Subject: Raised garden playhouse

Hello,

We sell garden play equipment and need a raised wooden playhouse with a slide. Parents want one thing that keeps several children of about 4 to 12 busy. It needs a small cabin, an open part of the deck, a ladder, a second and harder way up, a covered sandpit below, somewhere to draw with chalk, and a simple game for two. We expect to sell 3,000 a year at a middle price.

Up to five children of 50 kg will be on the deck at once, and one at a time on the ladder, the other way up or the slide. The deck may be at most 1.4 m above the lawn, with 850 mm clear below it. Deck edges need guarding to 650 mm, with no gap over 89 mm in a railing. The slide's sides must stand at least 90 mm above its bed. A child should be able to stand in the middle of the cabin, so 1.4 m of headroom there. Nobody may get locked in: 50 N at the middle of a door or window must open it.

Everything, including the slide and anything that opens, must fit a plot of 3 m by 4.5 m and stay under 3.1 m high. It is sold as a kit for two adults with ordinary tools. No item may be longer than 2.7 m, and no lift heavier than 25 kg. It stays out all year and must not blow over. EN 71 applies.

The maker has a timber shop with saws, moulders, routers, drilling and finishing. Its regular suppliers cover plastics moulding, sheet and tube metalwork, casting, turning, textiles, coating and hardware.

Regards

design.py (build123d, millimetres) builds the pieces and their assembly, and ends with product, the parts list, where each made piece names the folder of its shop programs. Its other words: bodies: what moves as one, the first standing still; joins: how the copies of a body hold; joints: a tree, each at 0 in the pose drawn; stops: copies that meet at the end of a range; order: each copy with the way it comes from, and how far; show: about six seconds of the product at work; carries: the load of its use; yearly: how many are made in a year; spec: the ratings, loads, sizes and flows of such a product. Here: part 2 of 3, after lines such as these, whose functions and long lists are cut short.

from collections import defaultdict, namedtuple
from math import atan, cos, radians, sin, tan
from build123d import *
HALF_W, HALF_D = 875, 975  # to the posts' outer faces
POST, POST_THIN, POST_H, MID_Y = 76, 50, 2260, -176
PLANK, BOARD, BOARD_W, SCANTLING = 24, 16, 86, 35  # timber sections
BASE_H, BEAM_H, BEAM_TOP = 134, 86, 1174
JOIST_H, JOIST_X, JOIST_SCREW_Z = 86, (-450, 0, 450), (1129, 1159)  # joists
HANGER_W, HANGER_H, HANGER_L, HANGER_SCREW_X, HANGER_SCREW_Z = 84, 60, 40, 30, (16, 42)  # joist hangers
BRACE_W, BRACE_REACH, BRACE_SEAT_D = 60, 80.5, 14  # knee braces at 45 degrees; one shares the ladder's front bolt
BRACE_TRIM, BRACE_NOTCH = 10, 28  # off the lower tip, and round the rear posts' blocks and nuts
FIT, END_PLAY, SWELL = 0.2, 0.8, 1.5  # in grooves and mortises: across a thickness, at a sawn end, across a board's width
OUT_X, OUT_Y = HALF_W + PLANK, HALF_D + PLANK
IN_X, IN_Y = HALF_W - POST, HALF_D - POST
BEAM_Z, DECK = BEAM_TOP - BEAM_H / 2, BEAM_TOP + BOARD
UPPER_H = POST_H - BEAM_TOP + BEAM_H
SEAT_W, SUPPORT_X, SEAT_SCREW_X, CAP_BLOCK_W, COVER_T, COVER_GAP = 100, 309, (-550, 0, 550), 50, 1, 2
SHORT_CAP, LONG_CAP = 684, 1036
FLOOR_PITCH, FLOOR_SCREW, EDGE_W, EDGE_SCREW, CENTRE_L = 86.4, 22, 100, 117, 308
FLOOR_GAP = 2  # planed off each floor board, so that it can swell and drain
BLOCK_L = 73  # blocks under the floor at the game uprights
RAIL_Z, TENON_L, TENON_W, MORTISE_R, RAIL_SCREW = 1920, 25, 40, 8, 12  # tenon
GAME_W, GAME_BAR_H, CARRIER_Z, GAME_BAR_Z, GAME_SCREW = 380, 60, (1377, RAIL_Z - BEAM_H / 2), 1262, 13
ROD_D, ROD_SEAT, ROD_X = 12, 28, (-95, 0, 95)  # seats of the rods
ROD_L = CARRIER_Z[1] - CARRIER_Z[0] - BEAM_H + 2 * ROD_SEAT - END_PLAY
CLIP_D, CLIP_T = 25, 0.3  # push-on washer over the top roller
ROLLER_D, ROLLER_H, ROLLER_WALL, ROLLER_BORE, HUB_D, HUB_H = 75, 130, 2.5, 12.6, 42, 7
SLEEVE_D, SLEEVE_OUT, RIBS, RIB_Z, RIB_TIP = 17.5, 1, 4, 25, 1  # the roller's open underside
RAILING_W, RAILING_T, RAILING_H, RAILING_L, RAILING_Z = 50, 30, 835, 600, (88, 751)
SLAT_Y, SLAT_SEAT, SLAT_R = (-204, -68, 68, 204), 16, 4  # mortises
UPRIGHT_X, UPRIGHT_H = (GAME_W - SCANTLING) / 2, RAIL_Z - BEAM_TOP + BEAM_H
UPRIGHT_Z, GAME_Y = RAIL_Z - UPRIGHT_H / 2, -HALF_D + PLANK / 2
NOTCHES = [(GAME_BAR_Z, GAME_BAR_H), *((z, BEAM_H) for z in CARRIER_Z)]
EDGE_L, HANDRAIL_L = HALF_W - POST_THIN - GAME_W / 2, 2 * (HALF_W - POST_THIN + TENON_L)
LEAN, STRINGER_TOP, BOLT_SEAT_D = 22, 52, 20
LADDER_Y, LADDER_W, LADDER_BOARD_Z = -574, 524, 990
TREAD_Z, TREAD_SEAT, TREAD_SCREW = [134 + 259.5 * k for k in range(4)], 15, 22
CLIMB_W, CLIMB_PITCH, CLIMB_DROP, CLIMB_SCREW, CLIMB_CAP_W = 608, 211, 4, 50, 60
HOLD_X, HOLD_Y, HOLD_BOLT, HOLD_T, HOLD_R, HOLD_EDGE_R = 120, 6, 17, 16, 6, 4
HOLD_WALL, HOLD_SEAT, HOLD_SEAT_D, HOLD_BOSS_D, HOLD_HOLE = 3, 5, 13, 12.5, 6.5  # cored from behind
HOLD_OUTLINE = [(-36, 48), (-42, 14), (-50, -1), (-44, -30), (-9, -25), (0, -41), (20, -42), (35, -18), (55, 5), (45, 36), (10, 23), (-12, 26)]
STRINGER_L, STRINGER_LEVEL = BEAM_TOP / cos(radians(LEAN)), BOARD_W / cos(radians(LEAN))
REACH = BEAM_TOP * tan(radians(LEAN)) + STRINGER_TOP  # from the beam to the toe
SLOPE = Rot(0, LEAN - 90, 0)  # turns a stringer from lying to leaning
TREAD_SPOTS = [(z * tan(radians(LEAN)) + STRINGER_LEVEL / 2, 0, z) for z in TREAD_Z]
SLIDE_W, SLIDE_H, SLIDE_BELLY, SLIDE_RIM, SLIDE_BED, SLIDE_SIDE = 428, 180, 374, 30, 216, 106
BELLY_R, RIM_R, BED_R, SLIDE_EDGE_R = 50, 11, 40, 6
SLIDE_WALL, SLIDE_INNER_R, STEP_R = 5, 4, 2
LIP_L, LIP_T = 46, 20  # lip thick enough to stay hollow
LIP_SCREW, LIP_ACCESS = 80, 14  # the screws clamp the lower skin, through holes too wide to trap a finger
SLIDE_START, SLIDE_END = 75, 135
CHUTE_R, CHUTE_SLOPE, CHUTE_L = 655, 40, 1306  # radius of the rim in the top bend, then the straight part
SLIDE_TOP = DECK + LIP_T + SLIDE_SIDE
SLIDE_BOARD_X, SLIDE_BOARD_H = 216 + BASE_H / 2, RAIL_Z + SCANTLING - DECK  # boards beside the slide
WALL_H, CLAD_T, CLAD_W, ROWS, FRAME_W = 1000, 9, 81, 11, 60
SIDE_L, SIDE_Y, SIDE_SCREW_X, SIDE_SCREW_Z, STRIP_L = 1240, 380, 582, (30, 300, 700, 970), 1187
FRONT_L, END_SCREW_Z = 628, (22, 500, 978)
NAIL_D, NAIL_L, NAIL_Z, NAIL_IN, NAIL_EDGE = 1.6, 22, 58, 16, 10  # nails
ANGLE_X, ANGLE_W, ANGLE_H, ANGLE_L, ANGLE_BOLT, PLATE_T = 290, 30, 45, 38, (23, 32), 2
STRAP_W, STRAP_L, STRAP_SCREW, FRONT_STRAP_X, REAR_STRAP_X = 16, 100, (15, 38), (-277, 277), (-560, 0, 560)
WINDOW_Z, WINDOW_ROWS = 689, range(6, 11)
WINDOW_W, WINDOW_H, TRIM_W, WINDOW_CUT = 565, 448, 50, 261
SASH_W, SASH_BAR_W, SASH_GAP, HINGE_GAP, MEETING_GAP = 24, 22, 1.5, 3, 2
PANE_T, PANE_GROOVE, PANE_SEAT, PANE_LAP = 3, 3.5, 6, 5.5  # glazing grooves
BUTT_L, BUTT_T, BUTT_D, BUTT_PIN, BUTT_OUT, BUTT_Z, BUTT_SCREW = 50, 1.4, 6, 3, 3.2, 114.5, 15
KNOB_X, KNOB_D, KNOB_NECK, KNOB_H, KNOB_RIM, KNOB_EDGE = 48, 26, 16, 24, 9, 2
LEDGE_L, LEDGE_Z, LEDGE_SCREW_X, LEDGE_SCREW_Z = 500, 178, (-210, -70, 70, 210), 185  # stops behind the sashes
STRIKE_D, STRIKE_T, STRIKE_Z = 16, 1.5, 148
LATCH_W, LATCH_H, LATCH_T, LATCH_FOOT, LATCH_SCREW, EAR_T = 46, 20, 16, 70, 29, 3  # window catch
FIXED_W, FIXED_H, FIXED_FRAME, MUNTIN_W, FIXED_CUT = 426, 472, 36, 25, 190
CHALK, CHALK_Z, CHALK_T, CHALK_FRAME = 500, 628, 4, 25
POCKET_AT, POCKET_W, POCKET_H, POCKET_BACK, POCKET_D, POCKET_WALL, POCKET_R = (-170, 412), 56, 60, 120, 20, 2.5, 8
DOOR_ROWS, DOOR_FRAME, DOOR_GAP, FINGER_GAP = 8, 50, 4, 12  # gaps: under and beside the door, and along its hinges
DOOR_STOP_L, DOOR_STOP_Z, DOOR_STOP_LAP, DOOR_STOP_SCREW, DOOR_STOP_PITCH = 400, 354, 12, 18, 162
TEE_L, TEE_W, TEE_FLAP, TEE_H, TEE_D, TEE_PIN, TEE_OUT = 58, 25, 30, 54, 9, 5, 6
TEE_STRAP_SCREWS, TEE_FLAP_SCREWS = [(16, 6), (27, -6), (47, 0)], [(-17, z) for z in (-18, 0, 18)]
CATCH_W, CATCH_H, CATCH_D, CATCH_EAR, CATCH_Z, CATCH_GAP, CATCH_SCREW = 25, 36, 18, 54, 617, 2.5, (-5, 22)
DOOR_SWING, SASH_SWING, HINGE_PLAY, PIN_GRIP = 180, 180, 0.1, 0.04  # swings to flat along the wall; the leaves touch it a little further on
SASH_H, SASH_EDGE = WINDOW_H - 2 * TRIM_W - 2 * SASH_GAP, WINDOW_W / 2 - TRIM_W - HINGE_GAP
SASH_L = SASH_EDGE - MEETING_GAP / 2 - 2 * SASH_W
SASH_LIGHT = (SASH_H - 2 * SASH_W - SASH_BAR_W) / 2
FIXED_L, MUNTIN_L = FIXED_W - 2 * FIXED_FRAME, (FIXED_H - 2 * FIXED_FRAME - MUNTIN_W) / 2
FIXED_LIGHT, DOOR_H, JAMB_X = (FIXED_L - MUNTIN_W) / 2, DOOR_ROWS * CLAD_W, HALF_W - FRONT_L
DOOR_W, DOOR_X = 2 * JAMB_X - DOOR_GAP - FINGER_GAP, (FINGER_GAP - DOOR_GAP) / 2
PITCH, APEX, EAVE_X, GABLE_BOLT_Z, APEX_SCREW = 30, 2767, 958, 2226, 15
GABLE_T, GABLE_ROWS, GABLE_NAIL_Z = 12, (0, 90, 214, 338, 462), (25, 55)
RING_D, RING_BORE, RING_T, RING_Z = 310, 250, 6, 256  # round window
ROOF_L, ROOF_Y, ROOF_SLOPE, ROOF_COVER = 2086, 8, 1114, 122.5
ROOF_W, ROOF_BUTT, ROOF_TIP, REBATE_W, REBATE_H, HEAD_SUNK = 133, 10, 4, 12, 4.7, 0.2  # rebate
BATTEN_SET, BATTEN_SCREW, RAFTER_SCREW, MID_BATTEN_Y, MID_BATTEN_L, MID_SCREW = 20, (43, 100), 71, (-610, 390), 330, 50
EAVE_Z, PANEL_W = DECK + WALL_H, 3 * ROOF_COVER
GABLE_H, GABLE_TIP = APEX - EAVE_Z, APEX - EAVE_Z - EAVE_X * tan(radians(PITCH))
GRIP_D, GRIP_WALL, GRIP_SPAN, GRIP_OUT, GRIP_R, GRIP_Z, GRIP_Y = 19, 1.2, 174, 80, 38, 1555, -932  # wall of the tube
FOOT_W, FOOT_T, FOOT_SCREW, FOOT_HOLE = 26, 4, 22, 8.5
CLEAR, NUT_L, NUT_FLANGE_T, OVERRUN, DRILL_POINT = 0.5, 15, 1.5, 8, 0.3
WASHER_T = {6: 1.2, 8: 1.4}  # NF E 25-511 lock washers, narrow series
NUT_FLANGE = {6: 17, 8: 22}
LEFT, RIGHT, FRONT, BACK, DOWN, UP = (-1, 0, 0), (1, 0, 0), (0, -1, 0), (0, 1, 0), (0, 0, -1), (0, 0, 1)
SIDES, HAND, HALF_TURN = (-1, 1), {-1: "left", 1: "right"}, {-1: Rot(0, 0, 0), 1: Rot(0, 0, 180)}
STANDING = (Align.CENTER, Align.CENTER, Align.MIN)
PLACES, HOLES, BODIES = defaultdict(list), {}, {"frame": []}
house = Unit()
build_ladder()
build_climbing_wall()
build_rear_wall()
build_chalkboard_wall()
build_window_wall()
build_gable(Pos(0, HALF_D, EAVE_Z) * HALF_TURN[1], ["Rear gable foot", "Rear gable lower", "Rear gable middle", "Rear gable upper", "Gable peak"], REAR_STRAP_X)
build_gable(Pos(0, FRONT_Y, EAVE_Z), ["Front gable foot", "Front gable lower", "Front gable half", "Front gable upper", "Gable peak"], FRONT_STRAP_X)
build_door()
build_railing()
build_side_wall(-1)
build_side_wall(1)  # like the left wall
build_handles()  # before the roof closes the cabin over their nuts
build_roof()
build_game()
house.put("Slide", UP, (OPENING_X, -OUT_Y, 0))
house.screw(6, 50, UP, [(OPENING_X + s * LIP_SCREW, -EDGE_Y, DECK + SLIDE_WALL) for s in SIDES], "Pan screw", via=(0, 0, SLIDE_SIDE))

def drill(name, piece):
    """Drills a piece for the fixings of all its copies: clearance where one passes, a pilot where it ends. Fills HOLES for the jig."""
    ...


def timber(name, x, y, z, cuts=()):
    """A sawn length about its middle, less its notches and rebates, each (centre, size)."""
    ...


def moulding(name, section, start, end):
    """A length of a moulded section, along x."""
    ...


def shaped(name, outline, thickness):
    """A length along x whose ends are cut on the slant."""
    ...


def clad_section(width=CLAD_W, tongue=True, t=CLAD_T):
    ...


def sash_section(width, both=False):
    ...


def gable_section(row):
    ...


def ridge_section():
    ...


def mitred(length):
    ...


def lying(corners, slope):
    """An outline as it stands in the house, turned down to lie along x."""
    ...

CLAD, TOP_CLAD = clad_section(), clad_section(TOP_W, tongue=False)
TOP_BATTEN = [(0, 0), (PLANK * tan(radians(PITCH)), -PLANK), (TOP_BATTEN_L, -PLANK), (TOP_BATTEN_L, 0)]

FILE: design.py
ROOF_SECTION = [(0, REBATE_H), (REBATE_W, REBATE_H), (REBATE_W, 0), (ROOF_W, 0), (ROOF_W, ROOF_TIP), (0, ROOF_BUTT)]

RAFTER_PLUMB, BRACE_PLUMB, BRACE_RISE = BEAM_H / cos(radians(PITCH)), BRACE_W / 2 / cos(radians(45)), BRACE_REACH + BEAM_H / 2
RAFTER = lying([(0, 0), (0, -RAFTER_PLUMB), ((GABLE_H - RAFTER_PLUMB) / tan(radians(PITCH)), -GABLE_H), (EAVE_X, -GABLE_H), (EAVE_X, GABLE_TIP - GABLE_H)], -PITCH)
STRINGER = lying([(0, 0), (STRINGER_LEVEL, 0), (REACH, (REACH - STRINGER_LEVEL) / tan(radians(LEAN))), (REACH, BEAM_TOP), (REACH - STRINGER_TOP, BEAM_TOP)], 90 - LEAN)
BRACE_LEDGE = BRACE_REACH - BEAM_H / 2 - 2  # just under the rear posts' blocks
BRACE = lying([(0, BRACE_LEDGE), (0, BRACE_TRIM - BRACE_PLUMB), (BRACE_TRIM, BRACE_TRIM - BRACE_PLUMB), (BRACE_RISE + BRACE_PLUMB, BRACE_RISE),
               (BRACE_RISE - BRACE_PLUMB, BRACE_RISE), (BRACE_NOTCH, BRACE_NOTCH + BRACE_PLUMB), (BRACE_NOTCH, BRACE_LEDGE)], 45)
LOWER_LAP, UPPER_LAP = POST / 2, POST_THIN - POST / 2  # depths of the front posts' half lap
MORTISE_Z = RAIL_Z + SCANTLING / 2 - POST_H + UPPER_H / 2


def lower_post(name):
    return timber(name, POST, POST, BEAM_TOP, [(((LOWER_LAP - POST) / 2, 0, (BEAM_TOP - BEAM_H) / 2), (LOWER_LAP, POST, BEAM_H))])


def upper_post(name):
    with BuildPart() as piece:
        Box(POST_THIN, POST, UPPER_H)
        with Locations(((POST_THIN - UPPER_LAP) / 2, 0, (BEAM_H - UPPER_H) / 2)):
            Box(UPPER_LAP, POST, BEAM_H, mode=Mode.SUBTRACT)
        with BuildSketch(Plane.YZ.offset(POST_THIN / 2)), Locations((0, MORTISE_Z + FIT / 2)):
            RectangleRounded(TENON_W + 2 * MORTISE_R, SCANTLING + FIT, MORTISE_R)
        extrude(amount=-TENON_L - END_PLAY, mode=Mode.SUBTRACT)
        drill(name, piece)
    return piece.part


def game_upright(name):
    return timber(name, SCANTLING, POST, UPRIGHT_H, [((0, (PLANK - POST) / 2, z - UPRIGHT_Z + SWELL / 2), (SCANTLING, PLANK, h + SWELL)) for z, h in NOTCHES])


def stringer(name, side=0):
    """Grooved for the treads on one side, or not at all."""
    with BuildPart() as piece:
        with BuildSketch(Plane.XZ):
            Polygon(*STRINGER, align=None)
        extrude(amount=SCANTLING / 2, both=True)
        with Locations(SLOPE.inverse()):
            with Locations(Plane((REACH - SCANTLING, 0, BEAM_Z), z_dir=LEFT)):
                Cylinder(BOLT_SEAT_D / 2, BOARD_W, align=STANDING, mode=Mode.SUBTRACT)
            if side:
                with Locations(*[(x, side * (SCANTLING - TREAD_SEAT) / 2, z + FIT / 2) for x, _, z in TREAD_SPOTS]):
                    Box(2 * BOARD_W, TREAD_SEAT, PLANK + FIT, mode=Mode.SUBTRACT)
        drill(name, piece)
    return piece.part


def gable_board(name, row, window=False, half=False):
    with BuildPart() as piece:
        with BuildSketch(Plane.YZ.offset(-EAVE_X)):
            Polygon(*gable_section(row), align=None)
        extrude(amount=EAVE_X if half else 2 * EAVE_X, dir=RIGHT)
        with BuildSketch(Plane.XZ), Locations((0, -GABLE_ROWS[row])):
            Polygon((-EAVE_X, -1), (EAVE_X, -1), (EAVE_X, GABLE_TIP), (0, GABLE_H), (-EAVE_X, GABLE_TIP), align=None)
            if window:
                with Locations((0, RING_Z)):
                    Circle(RING_BORE / 2, mode=Mode.SUBTRACT)
        extrude(amount=GABLE_T, both=True, mode=Mode.INTERSECT)
        drill(name, piece)
    return piece.part


def pane(width, height):
    with BuildPart() as piece:
        Box(width + 2 * PANE_LAP, height + 2 * PANE_LAP, PANE_T)
    return piece.part


# ======== The pieces ========
# ---- Frame
def make_rear_post_left():
    return timber("Rear post left", POST, POST, POST_H)


def make_rear_post_right():
    return timber("Rear post right", POST, POST, POST_H)


def make_middle_post_left():
    return timber("Middle post left", POST_THIN, POST, POST_H)


def make_middle_post_right():
    return timber("Middle post right", POST_THIN, POST, POST_H)


def make_lower_post_left():
    return lower_post("Lower post left")


def make_lower_post_right():
    return lower_post("Lower post right")


def make_upper_post_left():
    return upper_post("Upper post left")


def make_upper_post_right():
    return upper_post("Upper post right")


def make_end_base_board():
    return timber("End base board", 2 * OUT_X, PLANK, BASE_H)


def make_side_base_board():
    return timber("Side base board", PLANK, 2 * HALF_D, BASE_H)


def make_front_beam():
    return timber("Front beam", 2 * OUT_X, PLANK, BASE_H)


def make_rear_beam():
    return timber("Rear beam", 2 * OUT_X, PLANK, BASE_H)


def make_side_beam_left():
    return timber("Side beam left", PLANK, 2 * HALF_D, BEAM_H)


def make_side_beam_right():
    return timber("Side beam right", PLANK, 2 * HALF_D, BEAM_H)


def make_joist():
    return timber("Joist", SCANTLING, 2 * HALF_D, JOIST_H)


def make_knee_brace():
    board = shaped("Knee brace", BRACE, SCANTLING)
    with BuildPart() as piece:
        add(board)
        with Locations(*[hole.mouth for hole in HOLES["Knee brace"] if hole.sink]):
            Cylinder(BRACE_SEAT_D / 2, BRACE_W, align=STANDING, mode=Mode.SUBTRACT)
            Cone(0, BRACE_SEAT_D / 2, DRILL_POINT * BRACE_SEAT_D, align=(Align.CENTER, Align.CENTER, Align.MAX), mode=Mode.SUBTRACT)
    return piece.part


def make_post_block():
    return timber("Post block", PLANK, POST, BEAM_H)


def make_upright_block():
    return timber("Upright block", PLANK, BLOCK_L, BEAM_H)


# ---- Sandpit
def make_seat_support():
    return timber("Seat support", SCANTLING, BOARD_W, BASE_H)


def make_seat_block():
    return timber("Seat block", POST, PLANK, BASE_H)


def make_cap_block():
    return timber("Cap block", PLANK, CAP_BLOCK_W, BASE_H)


def make_seat():
    return timber("Seat", 2 * IN_X, SEAT_W, PLANK)


def make_short_cap():
    return timber("Short cap", POST, SHORT_CAP, PLANK)


def make_long_cap():
    return timber("Long cap", POST, LONG_CAP, PLANK)


def make_cover():
    with BuildPart() as piece:
        with BuildSketch():
            Rectangle(2 * HALF_W, 2 * HALF_D)
            with GridLocations(2 * HALF_W, 2 * HALF_D, 2, 2):
                Rectangle(2 * (POST + COVER_GAP), 2 * (POST + COVER_GAP), mode=Mode.SUBTRACT)
            with Locations((-HALF_W, MID_Y), (HALF_W, MID_Y)):
                Rectangle(2 * (POST_THIN + COVER_GAP), POST + 2 * COVER_GAP, mode=Mode.SUBTRACT)
        extrude(amount=COVER_T)  # without hem and ties
    return piece.part


# ---- Floor
def make_floor_board():
    return timber("Floor board", 2 * OUT_X, BOARD_W - FLOOR_GAP, BOARD)


def make_threshold_board():
    return timber("Threshold board", 2 * OUT_X, BOARD_W - FLOOR_GAP, BOARD)


def make_narrow_floor_board():
    return timber("Narrow floor board", 2 * OUT_X, POST - FLOOR_GAP, BOARD)


def make_post_floor_board():
    return timber("Post floor board", 2 * (HALF_W - POST_THIN), POST - FLOOR_GAP, BOARD)

def make_rear_floor_board():
    return timber("Rear floor board", 2 * IN_X, EDGE_W, BOARD)


def make_edge_board_left():
    return timber("Edge board left", EDGE_L, EDGE_W, BOARD)


def make_edge_board_right():
    return timber("Edge board right", EDGE_L, EDGE_W, BOARD)


def make_centre_board():
    return timber("Centre board", CENTRE_L, EDGE_W, BOARD)


def make_filler():
    return timber("Filler", PLANK, POST, BOARD)


def make_corner_filler():
    return timber("Corner filler", PLANK, EDGE_W, BOARD)


# ---- Handrail, game and railing
def make_handrail():
    shoulders = [((s * (HANDRAIL_L - TENON_L) / 2, t * (POST + TENON_W) / 4, 0), (TENON_L, (POST - TENON_W) / 2, SCANTLING)) for s in SIDES for t in SIDES]
    return timber("Handrail", HANDRAIL_L, POST, SCANTLING, shoulders)


def make_game_upright_left():
    return game_upright("Game upright left")


def make_game_upright_right():
    return game_upright("Game upright right")


def make_rod_carrier():
    with BuildPart() as piece:
        Box(GAME_W, PLANK, BEAM_H)
        with Locations(*[(x, 0, BEAM_H / 2) for x in ROD_X]):
            Hole(ROD_D / 2, ROD_SEAT)
        drill("Rod carrier", piece)
    return piece.part


def make_game_bar():
    return timber("Game bar", GAME_W, PLANK, GAME_BAR_H)


def make_rod():
    with BuildPart() as piece:
        Cylinder(ROD_D / 2, ROD_L, align=STANDING)
    return piece.part


def make_roller():
    draft, deck, wall = tan(radians(0.6)), ROLLER_H - HUB_H, ROLLER_WALL
    rim, mouth = ROLLER_D / 2 + draft * deck / 2, ROLLER_BORE / 2 + draft * ROLLER_H / 2
    with BuildPart() as piece:
        with BuildSketch(Plane.XZ):
            Polygon((mouth, 0), (SLEEVE_D / 2, 0), (SLEEVE_D / 2 + draft * ROLLER_H, ROLLER_H - wall), (HUB_D / 2 - wall - 1, ROLLER_H - wall), (HUB_D / 2 - wall, deck - wall),
                    (rim - draft * deck - wall, deck - wall), (rim - wall, SLEEVE_OUT), (rim, SLEEVE_OUT), (rim - draft * deck, deck), (HUB_D / 2, deck),
                    (HUB_D / 2 - 1, ROLLER_H), (mouth, ROLLER_H), (ROLLER_BORE / 2, ROLLER_H / 2), align=None)
            fillet([v for v in vertices() if deck - wall - 0.1 < v.Y and v.X > SLEEVE_D / 2], wall / 2)
        revolve(axis=Axis.Z)
        for reach, top in (ROLLER_D / 2 - wall + 0.5, deck), (HUB_D / 2 - wall, ROLLER_H):  # ribs carry a push on the skirt to the sleeve
            with BuildSketch(Plane.XY.offset(RIB_Z)), PolarLocations(SLEEVE_D / 2 - 0.5, RIBS):
                Rectangle(reach - SLEEVE_D / 2 + 0.5, RIB_TIP, align=(Align.MIN, Align.CENTER))
            extrude(amount=top - wall / 2 - RIB_Z, taper=-0.5)
    return piece.part

def make_railing_post():
    return timber("Railing post", RAILING_W, RAILING_T, RAILING_H)


def make_railing_rail():
    with BuildPart() as piece:
        Box(RAILING_W, RAILING_L, RAILING_T)
        with BuildSketch(Plane.XY.offset(RAILING_T / 2)), Locations(*[(0, y) for y in SLAT_Y]):
            RectangleRounded(BOARD + FIT, BOARD_W + SWELL, SLAT_R)
        extrude(amount=-SLAT_SEAT, mode=Mode.SUBTRACT)
        drill("Railing rail", piece)
    return piece.part


def make_slat():
    with BuildPart() as piece:
        with BuildSketch():
            RectangleRounded(BOARD, BOARD_W, SLAT_R)  # edges rounded to fill routed mortises
        extrude(amount=(RAILING_Z[1] - RAILING_Z[0] - RAILING_T - END_PLAY) / 2 + SLAT_SEAT, both=True)
    return piece.part


# ---- Ladder, climbing wall, slide and handles
def make_ladder_stringer_front():
    return stringer("Ladder stringer front", 1)


def make_ladder_stringer_rear():
    return stringer("Ladder stringer rear", -1)


def make_tread():
    return timber("Tread", BOARD_W, LADDER_W - 2 * (SCANTLING - TREAD_SEAT), PLANK)


def make_ladder_board():
    return timber("Ladder board", BOARD_W, LADDER_W, BOARD)


def make_climbing_stringer():
    return stringer("Climbing stringer")


def make_climbing_board():
    return timber("Climbing board", CLIMB_W, BASE_H, BOARD)


def make_climbing_cap():
    return timber("Climbing cap", CLIMB_CAP_W, CLIMB_W, BOARD)


def hold_body(inset=0):
    """The climbing hold as a solid block, or the room inside its wall."""
    with BuildPart() as body:
        with BuildSketch():
            Polygon(*HOLD_OUTLINE, align=None)
            fillet(vertices(), HOLD_R)
            if inset:
                offset(amount=-inset)
        extrude(amount=HOLD_T - inset, dir=UP, taper=2)
        fillet(faces().sort_by(Axis.Z)[-1].edges(), HOLD_EDGE_R - inset)
    return body.part


def make_climbing_hold():
    seat, bolts = HOLD_T - HOLD_SEAT, [(s * HOLD_BOLT, 0) for s in SIDES]
    outside, room = hold_body(), hold_body(HOLD_WALL)
    with BuildPart() as piece:
        add(outside)
        add(room, mode=Mode.SUBTRACT)
        with Locations(*bolts):
            Cone(HOLD_BOSS_D / 2, HOLD_BOSS_D / 2 + 0.3, seat, align=STANDING)
            with Locations((0, 0, seat - HOLD_WALL)):
                Cone(HOLD_SEAT_D / 2 + HOLD_WALL - 0.3, HOLD_SEAT_D / 2 + HOLD_WALL, HOLD_SEAT + 1, align=STANDING)
            with Locations((0, 0, seat)):
                Cone(HOLD_SEAT_D / 2, HOLD_SEAT_D / 2 + 0.2, HOLD_SEAT, align=STANDING, mode=Mode.SUBTRACT)
            Cone(HOLD_HOLE / 2 + 0.2, HOLD_HOLE / 2, seat, align=STANDING, mode=Mode.SUBTRACT)
    return piece.part


def slide_track(start=0, end=0):
    """The middle line between the rims, drawn on past the top and the foot by start and end."""
    bends = SLIDE_TOP - SLIDE_H - CHUTE_L * sin(radians(CHUTE_SLOPE))  # what the two bends drop
    run_out = bends / (1 - cos(radians(CHUTE_SLOPE))) - CHUTE_R
    with BuildLine() as track:
        leg = Line((LIP_L + start, SLIDE_TOP), (LIP_L - SLIDE_START, SLIDE_TOP))
        leg = JernArc(leg @ 1, leg % 1, CHUTE_R, CHUTE_SLOPE)
        leg = Line(leg @ 1, leg @ 1 + (leg % 1) * CHUTE_L)
        leg = JernArc(leg @ 1, leg % 1, run_out, -CHUTE_SLOPE)
        Line(leg @ 1, leg @ 1 - Vector(SLIDE_END + end, 0))
    return Plane.YZ * track.wire()


def slide_body(inset=0):
    """The slide as a solid, or the room inside its wall."""
    half = [(SLIDE_BED / 2, -SLIDE_SIDE), (SLIDE_W / 2 - SLIDE_RIM, 0), (SLIDE_W / 2, 0), (SLIDE_BELLY / 2, -SLIDE_H)]
    track, step_y = slide_track(-inset, -inset), -STEP_R - inset
    with BuildPart() as body:
        with BuildSketch(Plane((0, LIP_L - inset, SLIDE_TOP), RIGHT, FRONT)):
            Polygon(*half, *[(-x, z) for x, z in reversed(half)], align=None)
            for level, radius in (-SLIDE_H, BELLY_R), (-SLIDE_SIDE, BED_R), (0, RIM_R):
                fillet([v for v in vertices() if abs(v.Y - level) < 0.01], radius)
            if inset:
                offset(amount=-inset)
        sweep(path=track)
        with BuildSketch(Plane.YZ), Locations((step_y, DECK + inset)):  # the lip lies on the deck; the step meets the beam when the foot is pushed aside
            RectangleRounded(SLIDE_H, SLIDE_H, STEP_R + inset, align=(Align.MIN, Align.MAX))
        extrude(amount=SLIDE_W, both=True, mode=Mode.SUBTRACT)
        foot = faces().sort_by(Axis.Y)[0].edges()
        lip = [e for e in edges() if e.center().Y > step_y - 0.01 and (e.center().Y > LIP_L - inset - 0.01 or e.center().Z < DECK + inset + 0.01)]
        seams = [e for e in lip if e.geom_type == GeomType.LINE and abs(e.center().X) < 1 and e.center().Y < 1 and e.center().Z > DECK - STEP_R - 1]
        fillet([*foot, *(e for e in lip if e not in seams)], SLIDE_INNER_R if inset else SLIDE_EDGE_R)
    return body.part


def make_slide():
    outside, room = slide_body(), slide_body(SLIDE_WALL)
    with BuildPart() as piece:
        add(outside)
        add(room, mode=Mode.SUBTRACT)
        with Locations(*[(s * LIP_SCREW, PLANK / 2, DECK + SLIDE_WALL) for s in SIDES]):
            Hole((6 + CLEAR) / 2, OVERRUN)
            with Locations((0, 0, LIP_T - SLIDE_WALL)):
                Hole(LIP_ACCESS / 2, OVERRUN)
    return piece.part


def make_slide_board_left():
    return timber("Slide board left", BASE_H, PLANK, SLIDE_BOARD_H)


def make_slide_board_right():
    return timber("Slide board right", BASE_H, PLANK, SLIDE_BOARD_H)


def make_handle_bow():
    with BuildPart() as piece:
        with BuildLine(Plane.XZ):
            FilletPolyline(*[(s * GRIP_SPAN / 2, z) for s, z in ((-1, FOOT_T), (-1, GRIP_OUT), (1, GRIP_OUT), (1, FOOT_T))], radius=GRIP_R)
        with BuildSketch(Plane((-GRIP_SPAN / 2, 0, FOOT_T))):
            Circle(GRIP_D / 2)
            Circle(GRIP_D / 2 - GRIP_WALL, mode=Mode.SUBTRACT)
        sweep()
    return piece.part


def make_handle_foot():
    with BuildPart() as piece:
        with BuildSketch():
            SlotCenterPoint((FOOT_SCREW / 2, 0), (FOOT_SCREW, 0), FOOT_W)
            with Locations((FOOT_SCREW, 0)):
                Circle(FOOT_HOLE / 2, mode=Mode.SUBTRACT)
        extrude(amount=FOOT_T)
    return piece.part


# ---- Walls
def make_side_stile():
    return timber("Side stile", FRAME_W, BOARD, WALL_H)


def make_handle_stile():
    return timber("Handle stile", FRAME_W, BOARD, WALL_H)


def make_corner_stile():
    return timber("Corner stile", FRAME_W, BOARD, WALL_H)


def make_railing_stile():
    return timber("Railing stile", FRAME_W, BOARD, WALL_H)


def make_hinge_jamb():
    return timber("Hinge jamb", FRAME_W, BOARD, WALL_H)


def make_catch_jamb():
    return timber("Catch jamb", FRAME_W, BOARD, WALL_H)


def make_side_rail():
    return timber("Side rail", SIDE_L - 2 * FRAME_W, BOARD, FRAME_W)


def make_front_rail():
    return timber("Front rail", FRONT_L - 2 * FRAME_W, BOARD, FRAME_W)


def make_rear_bottom_rail():
    return timber("Rear bottom rail", 2 * (HALF_W - FRAME_W), BOARD, FRAME_W)


def make_rear_top_rail():
    return timber("Rear top rail", 2 * (HALF_W - FRAME_W), BOARD, FRAME_W)


def make_side_batten():
    return timber("Side batten", FRAME_W, BOARD, WINDOW_Z - WINDOW_H / 2 - FRAME_W)


def make_rear_batten():
    return timber("Rear batten", FRAME_W, BOARD, WALL_H - 2 * FRAME_W)


def make_top_strip():
    return timber("Top strip", STRIP_L, PLANK, SCANTLING)


def make_side_board():
    return moulding("Side board", CLAD, -SIDE_L / 2, SIDE_L / 2)


def make_side_short_board():
    return moulding("Side short board", CLAD, WINDOW_CUT - SIDE_L / 2, 0)


def make_side_top_board():
    return moulding("Side top board", TOP_CLAD, -SIDE_L / 2, SIDE_L / 2)


def make_front_board():
    return moulding("Front board", CLAD, -FRONT_L / 2, FRONT_L / 2)


def make_front_bottom_board():
    return moulding("Front bottom board", CLAD, -FRONT_L / 2, FRONT_L / 2)


def make_front_short_board():
    return moulding("Front short board", CLAD, FIXED_CUT - FRONT_L / 2, 0)


def make_front_top_board():
    return moulding("Front top board", TOP_CLAD, -FRONT_L / 2, FRONT_L / 2)


def make_rear_board():
    return moulding("Rear board", CLAD, -HALF_W, HALF_W)


def make_rear_bottom_board():
    return moulding("Rear bottom board", CLAD, -HALF_W, HALF_W)


def make_rear_top_board():
    return moulding("Rear top board", TOP_CLAD, -HALF_W, HALF_W)


# ---- Windows, chalkboard and door
def make_window_rail():
    return shaped("Window rail", mitred(WINDOW_W), BOARD)


def make_window_jamb():
    return shaped("Window jamb", mitred(WINDOW_H), BOARD)


def make_window_stop():
    return timber("Window stop", LEDGE_L, PLANK, SCANTLING)


def make_window_bar():
    return timber("Window bar", PLANK, PLANK, 2 * LEDGE_Z + SCANTLING)


def make_hinge_stile():
    return moulding("Hinge stile", sash_section(SASH_W), -SASH_H / 2, SASH_H / 2)


def make_meeting_stile():
    return moulding("Meeting stile", sash_section(SASH_W), -SASH_H / 2, SASH_H / 2)


def make_sash_rail():
    return moulding("Sash rail", sash_section(SASH_W), -SASH_L / 2, SASH_L / 2)


def make_sash_bar():
    return moulding("Sash bar", sash_section(SASH_BAR_W, both=True), -SASH_L / 2, SASH_L / 2)


def make_sash_pane():
    return pane(SASH_L, SASH_LIGHT)


def make_knob():
    with BuildPart() as piece:
        with BuildSketch(Plane.XZ):
            Polygon((0, 0), (KNOB_NECK / 2, 0), (KNOB_D / 2, KNOB_H - KNOB_RIM), (KNOB_D / 2, KNOB_H - KNOB_EDGE), (KNOB_D / 2 - KNOB_EDGE, KNOB_H), (0, KNOB_H), align=None)
        revolve(axis=Axis.Z)
        drill("Knob", piece)
    return piece.part


def make_fixed_stile():
    return moulding("Fixed stile", sash_section(FIXED_FRAME), -FIXED_H / 2, FIXED_H / 2)


def make_fixed_rail():
    return moulding("Fixed rail", sash_section(FIXED_FRAME), -FIXED_L / 2, FIXED_L / 2)


def make_transom():
    return moulding("Transom", sash_section(MUNTIN_W, both=True), -FIXED_L / 2, FIXED_L / 2)


def make_muntin():
    return moulding("Muntin", sash_section(MUNTIN_W, both=True), -MUNTIN_L / 2, MUNTIN_L / 2)


def make_fixed_pane():
    return pane(FIXED_LIGHT, MUNTIN_L)


def make_chalkboard():
    return timber("Chalkboard", CHALK, CHALK_T, CHALK)


def make_chalk_stile():
    return timber("Chalk stile", CHALK_FRAME, BOARD - CHALK_T, CHALK)


def make_chalk_rail():
    return timber("Chalk rail", CHALK - 2 * CHALK_FRAME, BOARD - CHALK_T, CHALK_FRAME)


def pocket_room(top=POCKET_BACK):
    """What the mould's slide leaves open: the pocket's inside and the face of its back plate."""
    draft = tan(radians(0.6))
    with BuildPart() as room:
        for y in POCKET_WALL, top:
            with BuildSketch(Plane((0, y, 0), RIGHT, FRONT)), Locations((0, POCKET_D / 2 + 0.3)):
                RectangleRounded(POCKET_W - 2 * POCKET_WALL - 1 + 2 * draft * y, POCKET_D - 2 * POCKET_WALL - 1.5 + 2 * draft * y, POCKET_WALL / 2)
        loft()
    return room.part


def make_chalk_pocket():
    room = pocket_room()
    with BuildPart() as piece:
        with BuildSketch():
            RectangleRounded(POCKET_W, POCKET_H, POCKET_R / 2, align=(Align.CENTER, Align.MIN))
        extrude(amount=POCKET_D, taper=1)
        fillet(faces().sort_by(Axis.Z)[-1].edges(), POCKET_R / 2 - 0.5)
        with BuildSketch():
            RectangleRounded(POCKET_W, POCKET_BACK, POCKET_R, align=(Align.CENTER, Align.MIN))
        extrude(amount=POCKET_WALL, taper=1)
        add(room, mode=Mode.SUBTRACT)
    return piece.part


def make_door_hinge_stile():
    return timber("Door hinge stile", DOOR_FRAME, BOARD, DOOR_H)


def make_door_catch_stile():
    return timber("Door catch stile", DOOR_FRAME, BOARD, DOOR_H)


def make_door_rail():
    return timber("Door rail", DOOR_W - 2 * DOOR_FRAME, BOARD, DOOR_FRAME)


def make_door_stop():
    return timber("Door stop", FRAME_W, BOARD, DOOR_STOP_L)


def make_door_board():
    return moulding("Door board", CLAD, -DOOR_W / 2, DOOR_W / 2)


def make_door_top_board():
    return moulding("Door top board", clad_section(tongue=False), -DOOR_W / 2, DOOR_W / 2)


# ---- Gables and roof
def make_gable_rafter():
    return shaped("Gable rafter", RAFTER, PLANK)


def make_front_rafter_left():
    return shaped("Front rafter left", RAFTER, PLANK)


def make_front_rafter_right():
    return shaped("Front rafter right", RAFTER, PLANK)


def make_rear_gable_foot():
    return gable_board("Rear gable foot", 0)


def make_rear_gable_lower():
    return gable_board("Rear gable lower", 1)


def make_rear_gable_middle():
    return gable_board("Rear gable middle", 2)


def make_rear_gable_upper():
    return gable_board("Rear gable upper", 3)


def make_gable_peak():
    return gable_board("Gable peak", 4)


def make_front_gable_foot():
    return gable_board("Front gable foot", 0)


def make_front_gable_lower():
    return gable_board("Front gable lower", 1, window=True)


def make_front_gable_half():
    return gable_board("Front gable half", 2, window=True, half=True)


def make_front_gable_upper():
    return gable_board("Front gable upper", 3, window=True)


def make_window_ring():
    with BuildPart() as piece:
        with BuildSketch():
            Circle(RING_D / 2)
            Circle(RING_BORE / 2, mode=Mode.SUBTRACT)
        extrude(amount=-RING_T)
        drill("Window ring", piece)
    return piece.part


def make_roof_board_left():
    return moulding("Roof board left", ROOF_SECTION, -ROOF_L / 2, ROOF_L / 2)


def make_roof_board_right():
    return moulding("Roof board right", ROOF_SECTION, -ROOF_L / 2, ROOF_L / 2)


def make_top_roof_board_left():
    return moulding("Top roof board left", ROOF_SECTION, -ROOF_L / 2, ROOF_L / 2)


def make_top_roof_board_right():
    return moulding("Top roof board right", ROOF_SECTION, -ROOF_L / 2, ROOF_L / 2)


def make_end_batten():
    return timber("End batten", SCANTLING, PANEL_W, PLANK)


def make_top_batten():
    return shaped("Top batten", TOP_BATTEN, SCANTLING)


def make_middle_batten():
    return timber("Middle batten", SCANTLING, MID_BATTEN_L, BOARD)


def make_ridge_cap():
    return moulding("Ridge cap", ridge_section(), -ROOF_L / 2, ROOF_L / 2)


# ---- Bought parts
def turned(profile):
    with BuildPart() as part:
        with BuildSketch(Plane.XZ):
            Polygon(*profile, align=None)
        revolve(axis=Axis.Z)
    return part.part


def make_screw(d, length):
    return turned([(0, 0), (d, 0), (d / 2, -d / 2), (d / 2, 1.2 * d - length), (d / 25, -length), (0, -length)])


def make_pan_screw(length, d=6):
    return turned([(0, 4), (0.7 * d, 4), (d, 2), (d, 0), (d / 2, 0), (d / 2, 1.2 * d - length), (d / 25, -length), (0, -length)])

def make_nail():
    return turned([(0, 0), (NAIL_D, 0), (NAIL_D / 2, -NAIL_D / 2), (NAIL_D / 2, NAIL_D - NAIL_L), (0, -NAIL_L)])


def make_bolt(d, length):
    high, rim, end = 0.55 * d, 0.875 * d, 0.075 * d  # ISO 7380 button head
    with BuildPart() as part:
        with BuildSketch(Plane.XZ):
            with BuildLine():
                Polyline((0.35 * d, high), (0, high), (0, -length), (d / 2 - end, -length), (d / 2, end - length), (d / 2, 0), (rim, 0), (rim, end))
                RadiusArc((rim, end), (0.35 * d, high), -0.9 * d)
            make_face()
        revolve(axis=Axis.Z)
        with BuildSketch(Plane.XY.offset(high)):
            RegularPolygon((d / 2 + 1) / 2, 6, major_radius=False)
        extrude(amount=-d / 3, mode=Mode.SUBTRACT)
    return part.part


def make_washer(d):
    return turned([(d / 2 + 0.2, 0), (d, 0), (d, WASHER_T[d]), (d / 2 + 0.2, WASHER_T[d])])  # pressed flat and without its teeth


def make_t_nut(d):
    r = NUT_FLANGE[d] / 2  # without its prongs
    return turned([(d / 2, -NUT_L), (d / 2 + 1, -NUT_L), (d / 2 + 1, 0), (r, 0), (r, NUT_FLANGE_T), (d / 2, NUT_FLANGE_T)])


def make_rod_clip():
    return turned([(ROD_D / 2, 0), (CLIP_D / 2, 0), (CLIP_D / 2, CLIP_T), (ROD_D / 2, CLIP_T)])


def make_strike_plate():
    return turned([(3, 0), (STRIKE_D / 2, 0), (STRIKE_D / 2, -STRIKE_T), (1.7, -STRIKE_T), (1.7, -1.3)])


def make_butt_hinge_pin():
    return turned([(0, -BUTT_L / 2), (BUTT_PIN / 2, -BUTT_L / 2), (BUTT_PIN / 2, BUTT_L / 2), (BUTT_D / 2, BUTT_L / 2), (BUTT_PIN / 2, BUTT_L / 2 + 2), (0, BUTT_L / 2 + 2)])


def sink(spots, way, d=3):
    """Countersunk holes for a fitting's screws."""
    with Locations(*[Plane(spot, z_dir=way) for spot in spots]):
        CounterSinkHole(d / 2 + 0.2, d, EAR_T, 90)


def butt_leaf(s, own, bore):
    """A leaf of the five-knuckle hinge, on side s of the pin, with its own knuckles."""
    pitch, face = BUTT_L / 5, s * (HINGE_GAP / 2 - BUTT_T)
    with BuildPart() as part:
        with Locations((face + s * BUTT_T / 2, 0, 0)):
            Box(BUTT_T, BUTT_OUT + BOARD - 1, BUTT_L, align=(Align.CENTER, Align.MIN, Align.CENTER))
        with Locations(*[(0, 0, k * pitch) for k in own]):
            Cylinder(BUTT_D / 2, pitch)
        with Locations(*[(0, 0, k * pitch) for k in range(-2, 3) if k not in own]):
            Box(2 * BUTT_OUT, 2 * BUTT_OUT, pitch + HINGE_PLAY * (s > 0), mode=Mode.SUBTRACT)
        Hole(bore / 2)
        sink([(face, BUTT_OUT + BOARD / 2, t * BUTT_SCREW) for t in SIDES], (-s, 0, 0))
    return part.part


def make_tee_hinge_flap():
    with BuildPart() as part:
        with Locations((-TEE_FLAP / 2, TEE_OUT - PLATE_T / 2, 0)):
            Box(TEE_FLAP, PLATE_T, TEE_H)
        Cylinder(TEE_D / 2, TEE_H)
        Box(2 * TEE_OUT, 2 * TEE_OUT, TEE_W + HINGE_PLAY, mode=Mode.SUBTRACT)
        Cylinder(TEE_PIN / 2, TEE_H)
        sink([(x, TEE_OUT - PLATE_T, z) for x, z in TEE_FLAP_SCREWS], FRONT)
    return part.part

def make_tee_hinge_strap():
    with BuildPart() as part:
        with BuildSketch(Plane.XZ.offset(-TEE_OUT)):
            Polygon((0, -TEE_W / 2), (TEE_W, -TEE_W / 2), (TEE_L, -TEE_W / 4), (TEE_L, TEE_W / 4), (TEE_W, TEE_W / 2), (0, TEE_W / 2), align=None)
            fillet(vertices().group_by(Axis.X)[-1], TEE_W / 5)
        extrude(amount=PLATE_T)
        Cylinder(TEE_D / 2, TEE_W)
        Hole((TEE_PIN + HINGE_PLAY) / 2)
        sink([(x, TEE_OUT - PLATE_T, z) for x, z in TEE_STRAP_SCREWS], FRONT)
    return part.part


def make_door_catch():
    with BuildPart() as part:
        Box(CATCH_W, EAR_T, CATCH_EAR, align=(Align.CENTER, Align.MAX, Align.CENTER))
        chamfer(edges().filter_by(Axis.Y), EAR_T)
        Box(CATCH_W, CATCH_D, CATCH_H, align=(Align.CENTER, Align.MAX, Align.CENTER))
        fillet(faces().sort_by(Axis.Y)[0].edges(), 1.5)
        sink([(CATCH_SCREW[0], -EAR_T, s * CATCH_SCREW[1]) for s in SIDES], FRONT)
    return part.part


def make_window_catch():
    with BuildPart() as part:
        Box(LATCH_FOOT, LATCH_T, EAR_T, align=STANDING)
        Box(LATCH_W, LATCH_T, LATCH_H, align=STANDING)
        sink([(s * LATCH_SCREW, 0, EAR_T) for s in SIDES], UP)
    return part.part


def make_floor_angle():
    with BuildPart() as part:
        with BuildSketch(Plane.YZ):
            Polygon((0, 0), (0, ANGLE_H), (-PLATE_T, ANGLE_H), (-PLATE_T, PLATE_T), (-ANGLE_L, PLATE_T), (-ANGLE_L, 0), align=None)
        extrude(amount=ANGLE_W / 2, both=True)
        fillet(edges().filter_by(Axis.Y).group_by(Axis.Z)[-1] + edges().filter_by(Axis.Z).group_by(Axis.Y)[0], ANGLE_W / 3)
        with Locations((0, -ANGLE_BOLT[0], 0), Plane((0, 0, ANGLE_BOLT[1]), z_dir=FRONT)):
            Hole((6 + CLEAR) / 2, 2 * PLATE_T)
    return part.part


def make_joist_hanger():
    inner, corner = SCANTLING + 2 * FIT, (Align.CENTER, Align.MIN, Align.MIN)
    with BuildPart() as part:
        with Locations((0, 0, -PLATE_T)):
            Box(inner + 2 * PLATE_T, HANGER_L, HANGER_H, align=corner)
            Box(HANGER_W, PLATE_T, HANGER_H, align=corner)
        Box(inner, HANGER_L, HANGER_H, align=corner, mode=Mode.SUBTRACT)
        sink([(s * HANGER_SCREW_X, PLATE_T, z) for s in SIDES for z in HANGER_SCREW_Z], BACK, 3.5)
    return part.part


def make_gable_strap():
    with BuildPart() as part:
        Box(STRAP_W, PLATE_T, STRAP_L)
        for s, d in zip(SIDES, (3.5, 3)):
            sink([(0, PLATE_T / 2, s * z) for z in STRAP_SCREW], BACK, d)
    return part.part


def copies(name, piece):
    return [place * piece for place in PLACES[name]]


if __name__ == "__main__":
    assembly = Compound(children=[
        *copies("Rear post left", make_rear_post_left()),  # Rear post left
        *copies("Rear post right", make_rear_post_right()),  # Rear post right
        *copies("Middle post left", make_middle_post_left()),  # Middle post left
        *copies("Middle post right", make_middle_post_right()),  # Middle post right
        *copies("Lower post left", make_lower_post_left()),  # Lower post left
        *copies("Lower post right", make_lower_post_right()),  # Lower post right
        *copies("Upper post left", make_upper_post_left()),  # Upper post left
        *copies("Upper post right", make_upper_post_right()),  # Upper post right
        *copies("End base board", make_end_base_board()),  # End base board
        *copies("Side base board", make_side_base_board()),  # Side base board
        *copies("Front beam", make_front_beam()),  # Front beam
        *copies("Rear beam", make_rear_beam()),  # Rear beam
        *copies("Side beam left", make_side_beam_left()),  # Side beam left
        *copies("Side beam right", make_side_beam_right()),  # Side beam right
        *copies("Joist", make_joist()),  # Joist
        *copies("Knee brace", make_knee_brace()),  # Knee brace
        *copies("Post block", make_post_block()),  # Post block
        *copies("Upright block", make_upright_block()),  # Upright block
        *copies("Seat support", make_seat_support()),  # Seat support
        *copies("Seat block", make_seat_block()),  # Seat block
        *copies("Cap block", make_cap_block()),  # Cap block
        *copies("Seat", make_seat()),  # Seat
        *copies("Short cap", make_short_cap()),  # Short cap
        *copies("Long cap", make_long_cap()),  # Long cap
        *copies("Cover", make_cover()),  # Cover
        *copies("Floor board", make_floor_board()),  # Floor board
        *copies("Threshold board", make_threshold_board()),  # Threshold board
        *copies("Narrow floor board", make_narrow_floor_board()),  # Narrow floor board
        *copies("Post floor board", make_post_floor_board()),  # Post floor board
        *copies("Rear floor board", make_rear_floor_board()),  # Rear floor board
        *copies("Edge board left", make_edge_board_left()),  # Edge board left
        *copies("Edge board right", make_edge_board_right()),  # Edge board right
        *copies("Centre board", make_centre_board()),  # Centre board
        *copies("Filler", make_filler()),  # Filler
        *copies("Corner filler", make_corner_filler()),  # Corner filler
        *copies("Handrail", make_handrail()),  # Handrail
        *copies("Game upright left", make_game_upright_left()),  # Game upright left
        *copies("Game upright right", make_game_upright_right()),  # Game upright right
        *copies("Rod carrier", make_rod_carrier()),  # Rod carrier
        *copies("Game bar", make_game_bar()),  # Game bar
        *copies("Rod", make_rod()),  # Rod
        *copies("Roller", make_roller()),  # Roller
        *copies("Railing post", make_railing_post()),  # Railing post
        *copies("Railing rail", make_railing_rail()),  # Railing rail
        *copies("Slat", make_slat()),  # Slat
        *copies("Ladder stringer front", make_ladder_stringer_front()),  # Ladder stringer front
        *copies("Ladder stringer rear", make_ladder_stringer_rear()),  # Ladder stringer rear
        *copies("Tread", make_tread()),  # Tread
        *copies("Ladder board", make_ladder_board()),  # Ladder board
        *copies("Climbing stringer", make_climbing_stringer()),  # Climbing stringer
        *copies("Climbing board", make_climbing_board()),  # Climbing board
        *copies("Climbing cap", make_climbing_cap()),  # Climbing cap
        *copies("Climbing hold", make_climbing_hold()),  # Climbing hold
        *copies("Slide", make_slide()),  # Slide
        *copies("Slide board left", make_slide_board_left()),  # Slide board left
        *copies("Slide board right", make_slide_board_right()),  # Slide board right
        *copies("Handle bow", make_handle_bow()),  # Handle bow
        *copies("Handle foot", make_handle_foot()),  # Handle foot
        *copies("Side stile", make_side_stile()),  # Side stile
        *copies("Handle stile", make_handle_stile()),  # Handle stile
        *copies("Corner stile", make_corner_stile()),  # Corner stile
        *copies("Railing stile", make_railing_stile()),  # Railing stile
        *copies("Hinge jamb", make_hinge_jamb()),  # Hinge jamb
        *copies("Catch jamb", make_catch_jamb()),  # Catch jamb
        *copies("Side rail", make_side_rail()),  # Side rail
        *copies("Front rail", make_front_rail()),  # Front rail
        *copies("Rear bottom rail", make_rear_bottom_rail()),  # Rear bottom rail
        *copies("Rear top rail", make_rear_top_rail()),  # Rear top rail
        *copies("Side batten", make_side_batten()),  # Side batten
        *copies("Rear batten", make_rear_batten()),  # Rear batten
        *copies("Top strip", make_top_strip()),  # Top strip
        *copies("Side board", make_side_board()),  # Side board
        *copies("Side short board", make_side_short_board()),  # Side short board
        *copies("Side top board", make_side_top_board()),  # Side top board
        *copies("Front board", make_front_board()),  # Front board
        *copies("Front bottom board", make_front_bottom_board()),  # Front bottom board
        *copies("Front short board", make_front_short_board()),  # Front short board
        *copies("Front top board", make_front_top_board()),  # Front top board
        *copies("Rear board", make_rear_board()),  # Rear board
        *copies("Rear bottom board", make_rear_bottom_board()),  # Rear bottom board
        *copies("Rear top board", make_rear_top_board()),  # Rear top board
        *copies("Window rail", make_window_rail()),  # Window rail
        *copies("Window jamb", make_window_jamb()),  # Window jamb
        *copies("Window stop", make_window_stop()),  # Window stop
        *copies("Window bar", make_window_bar()),  # Window bar
        *copies("Hinge stile", make_hinge_stile()),  # Hinge stile
        *copies("Meeting stile", make_meeting_stile()),  # Meeting stile
        *copies("Sash rail", make_sash_rail()),  # Sash rail
        *copies("Sash bar", make_sash_bar()),  # Sash bar
        *copies("Sash pane", make_sash_pane()),  # Sash pane
        *copies("Knob", make_knob()),  # Knob
        *copies("Fixed stile", make_fixed_stile()),  # Fixed stile
        *copies("Fixed rail", make_fixed_rail()),  # Fixed rail
        *copies("Transom", make_transom()),  # Transom
        *copies("Muntin", make_muntin()),  # Muntin
        *copies("Fixed pane", make_fixed_pane()),  # Fixed pane
        *copies("Chalkboard", make_chalkboard()),  # Chalkboard
        *copies("Chalk stile", make_chalk_stile()),  # Chalk stile
        *copies("Chalk rail", make_chalk_rail()),  # Chalk rail
        *copies("Chalk pocket", make_chalk_pocket()),  # Chalk pocket
        *copies("Door hinge stile", make_door_hinge_stile()),  # Door hinge stile
        *copies("Door catch stile", make_door_catch_stile()),  # Door catch stile
        *copies("Door rail", make_door_rail()),  # Door rail
        *copies("Door stop", make_door_stop()),  # Door stop
        *copies("Door board", make_door_board()),  # Door board
        *copies("Door top board", make_door_top_board()),  # Door top board
        *copies("Gable rafter", make_gable_rafter()),  # Gable rafter
        *copies("Front rafter left", make_front_rafter_left()),  # Front rafter left
        *copies("Front rafter right", make_front_rafter_right()),  # Front rafter right
        *copies("Rear gable foot", make_rear_gable_foot()),  # Rear gable foot
        *copies("Rear gable lower", make_rear_gable_lower()),  # Rear gable lower
        *copies("Rear gable middle", make_rear_gable_middle()),  # Rear gable middle
        *copies("Rear gable upper", make_rear_gable_upper()),  # Rear gable upper
        *copies("Gable peak", make_gable_peak()),  # Gable peak
        *copies("Front gable foot", make_front_gable_foot()),  # Front gable foot
        *copies("Front gable lower", make_front_gable_lower()),  # Front gable lower
        *copies("Front gable half", make_front_gable_half()),  # Front gable half
        *copies("Front gable upper", make_front_gable_upper()),  # Front gable upper
        *copies("Window ring", make_window_ring()),  # Window ring
        *copies("Roof board left", make_roof_board_left()),  # Roof board left
        *copies("Roof board right", make_roof_board_right()),  # Roof board right
        *copies("Top roof board left", make_top_roof_board_left()),  # Top roof board left
        *copies("Top roof board right", make_top_roof_board_right()),  # Top roof board right
        *copies("End batten", make_end_batten()),  # End batten
        *copies("Top batten", make_top_batten()),  # Top batten
        *copies("Middle batten", make_middle_batten()),  # Middle batten
        *copies("Ridge cap", make_ridge_cap()),  # Ridge cap
        *copies("Bolt M6x16", make_bolt(6, 16)),  # Bolt M6x16
        *copies("Bolt M6x25", make_bolt(6, 25)),  # Bolt M6x25
        *copies("Bolt M8x100", make_bolt(8, 100)),  # Bolt M8x100
        *copies("Bolt M8x110", make_bolt(8, 110)),  # Bolt M8x110
        *copies("Bolt M8x120", make_bolt(8, 120)),  # Bolt M8x120
        *copies("Bolt M8x50", make_bolt(8, 50)),  # Bolt M8x50
        *copies("Bolt M8x60", make_bolt(8, 60)),  # Bolt M8x60
        *copies("Bolt M8x70", make_bolt(8, 70)),  # Bolt M8x70
        *copies("Bolt M8x80", make_bolt(8, 80)),  # Bolt M8x80
        *copies("Bolt M8x90", make_bolt(8, 90)),  # Bolt M8x90
        *copies("Butt hinge frame leaf", butt_leaf(-1, (-2, 0, 2), BUTT_PIN - PIN_GRIP)),  # Butt hinge frame leaf
        *copies("Butt hinge pin", make_butt_hinge_pin()),  # Butt hinge pin
        *copies("Butt hinge sash leaf", butt_leaf(1, (-1, 1), BUTT_PIN + HINGE_PLAY)),  # Butt hinge sash leaf
        *copies("Door catch", make_door_catch()),  # Door catch
        *copies("Floor angle", make_floor_angle()),  # Floor angle
        *copies("Gable strap", make_gable_strap()),  # Gable strap
        *copies("Joist hanger", make_joist_hanger()),  # Joist hanger
        *copies("Nail", make_nail()),  # Nail
        *copies("Pan screw 6x50", make_pan_screw(50)),  # Pan screw 6x50
        *copies("Rod clip", make_rod_clip()),  # Rod clip
        *copies("Screw 3.5x20", make_screw(3.5, 20)),  # Screw 3.5x20
        *copies("Screw 3x10", make_screw(3, 10)),  # Screw 3x10
        *copies("Screw 3x16", make_screw(3, 16)),  # Screw 3x16
        *copies("Screw 3x40", make_screw(3, 40)),  # Screw 3x40
        *copies("Screw 4x35", make_screw(4, 35)),  # Screw 4x35
        *copies("Screw 4x40", make_screw(4, 40)),  # Screw 4x40
        *copies("Screw 4x50", make_screw(4, 50)),  # Screw 4x50
        *copies("Screw 4x60", make_screw(4, 60)),  # Screw 4x60
        *copies("Screw 4x80", make_screw(4, 80)),  # Screw 4x80
        *copies("Screw 5x60", make_screw(5, 60)),  # Screw 5x60
        *copies("Screw 6x60", make_screw(6, 60)),  # Screw 6x60
        *copies("Strike plate", make_strike_plate()),  # Strike plate
        *copies("T nut M6", make_t_nut(6)),  # T nut M6
        *copies("T nut M8", make_t_nut(8)),  # T nut M8
        *copies("Tee hinge flap", make_tee_hinge_flap()),  # Tee hinge flap
        *copies("Tee hinge strap", make_tee_hinge_strap()),  # Tee hinge strap
        *copies("Washer M6", make_washer(6)),  # Washer M6
        *copies("Washer M8", make_washer(8)),  # Washer M8
        *copies("Window catch", make_window_catch()),  # Window catch
    ])


def thread(d, pitch, start, end, male=True):
    return [{"male": male, "d": d, "pitch": pitch, "from": [0, 0, start], "to": [0, 0, end]}]


def every(name):
    return [f"{name}-{k + 1}" for k in range(len(PLACES[name]))]


YELLOW, STEEL = "#f2c80f plastic", {"material": "mild steel S235", "finish": "zinc steel"}
MATERIALS = {
    "Cover": ("fabric", "#3f9b3a fabric"), "Rod": ("mild steel S235", "zinc steel"), "Roller": ("PP", YELLOW), "Climbing hold": ("PP", YELLOW), "Slide": ("HDPE", YELLOW),
    "Handle bow": ("mild steel S235", "#f2c80f paint"), "Handle foot": ("mild steel S235", "#f2c80f paint"), "Sash pane": ("acrylic", "clear"), "Fixed pane": ("acrylic", "clear"),
    "Chalkboard": ("plywood", "black paint"), "Chalk pocket": ("ASA", "white plastic"), "Window ring": ("plywood", "pine"), "Knob": ("beech", "beech"),
}
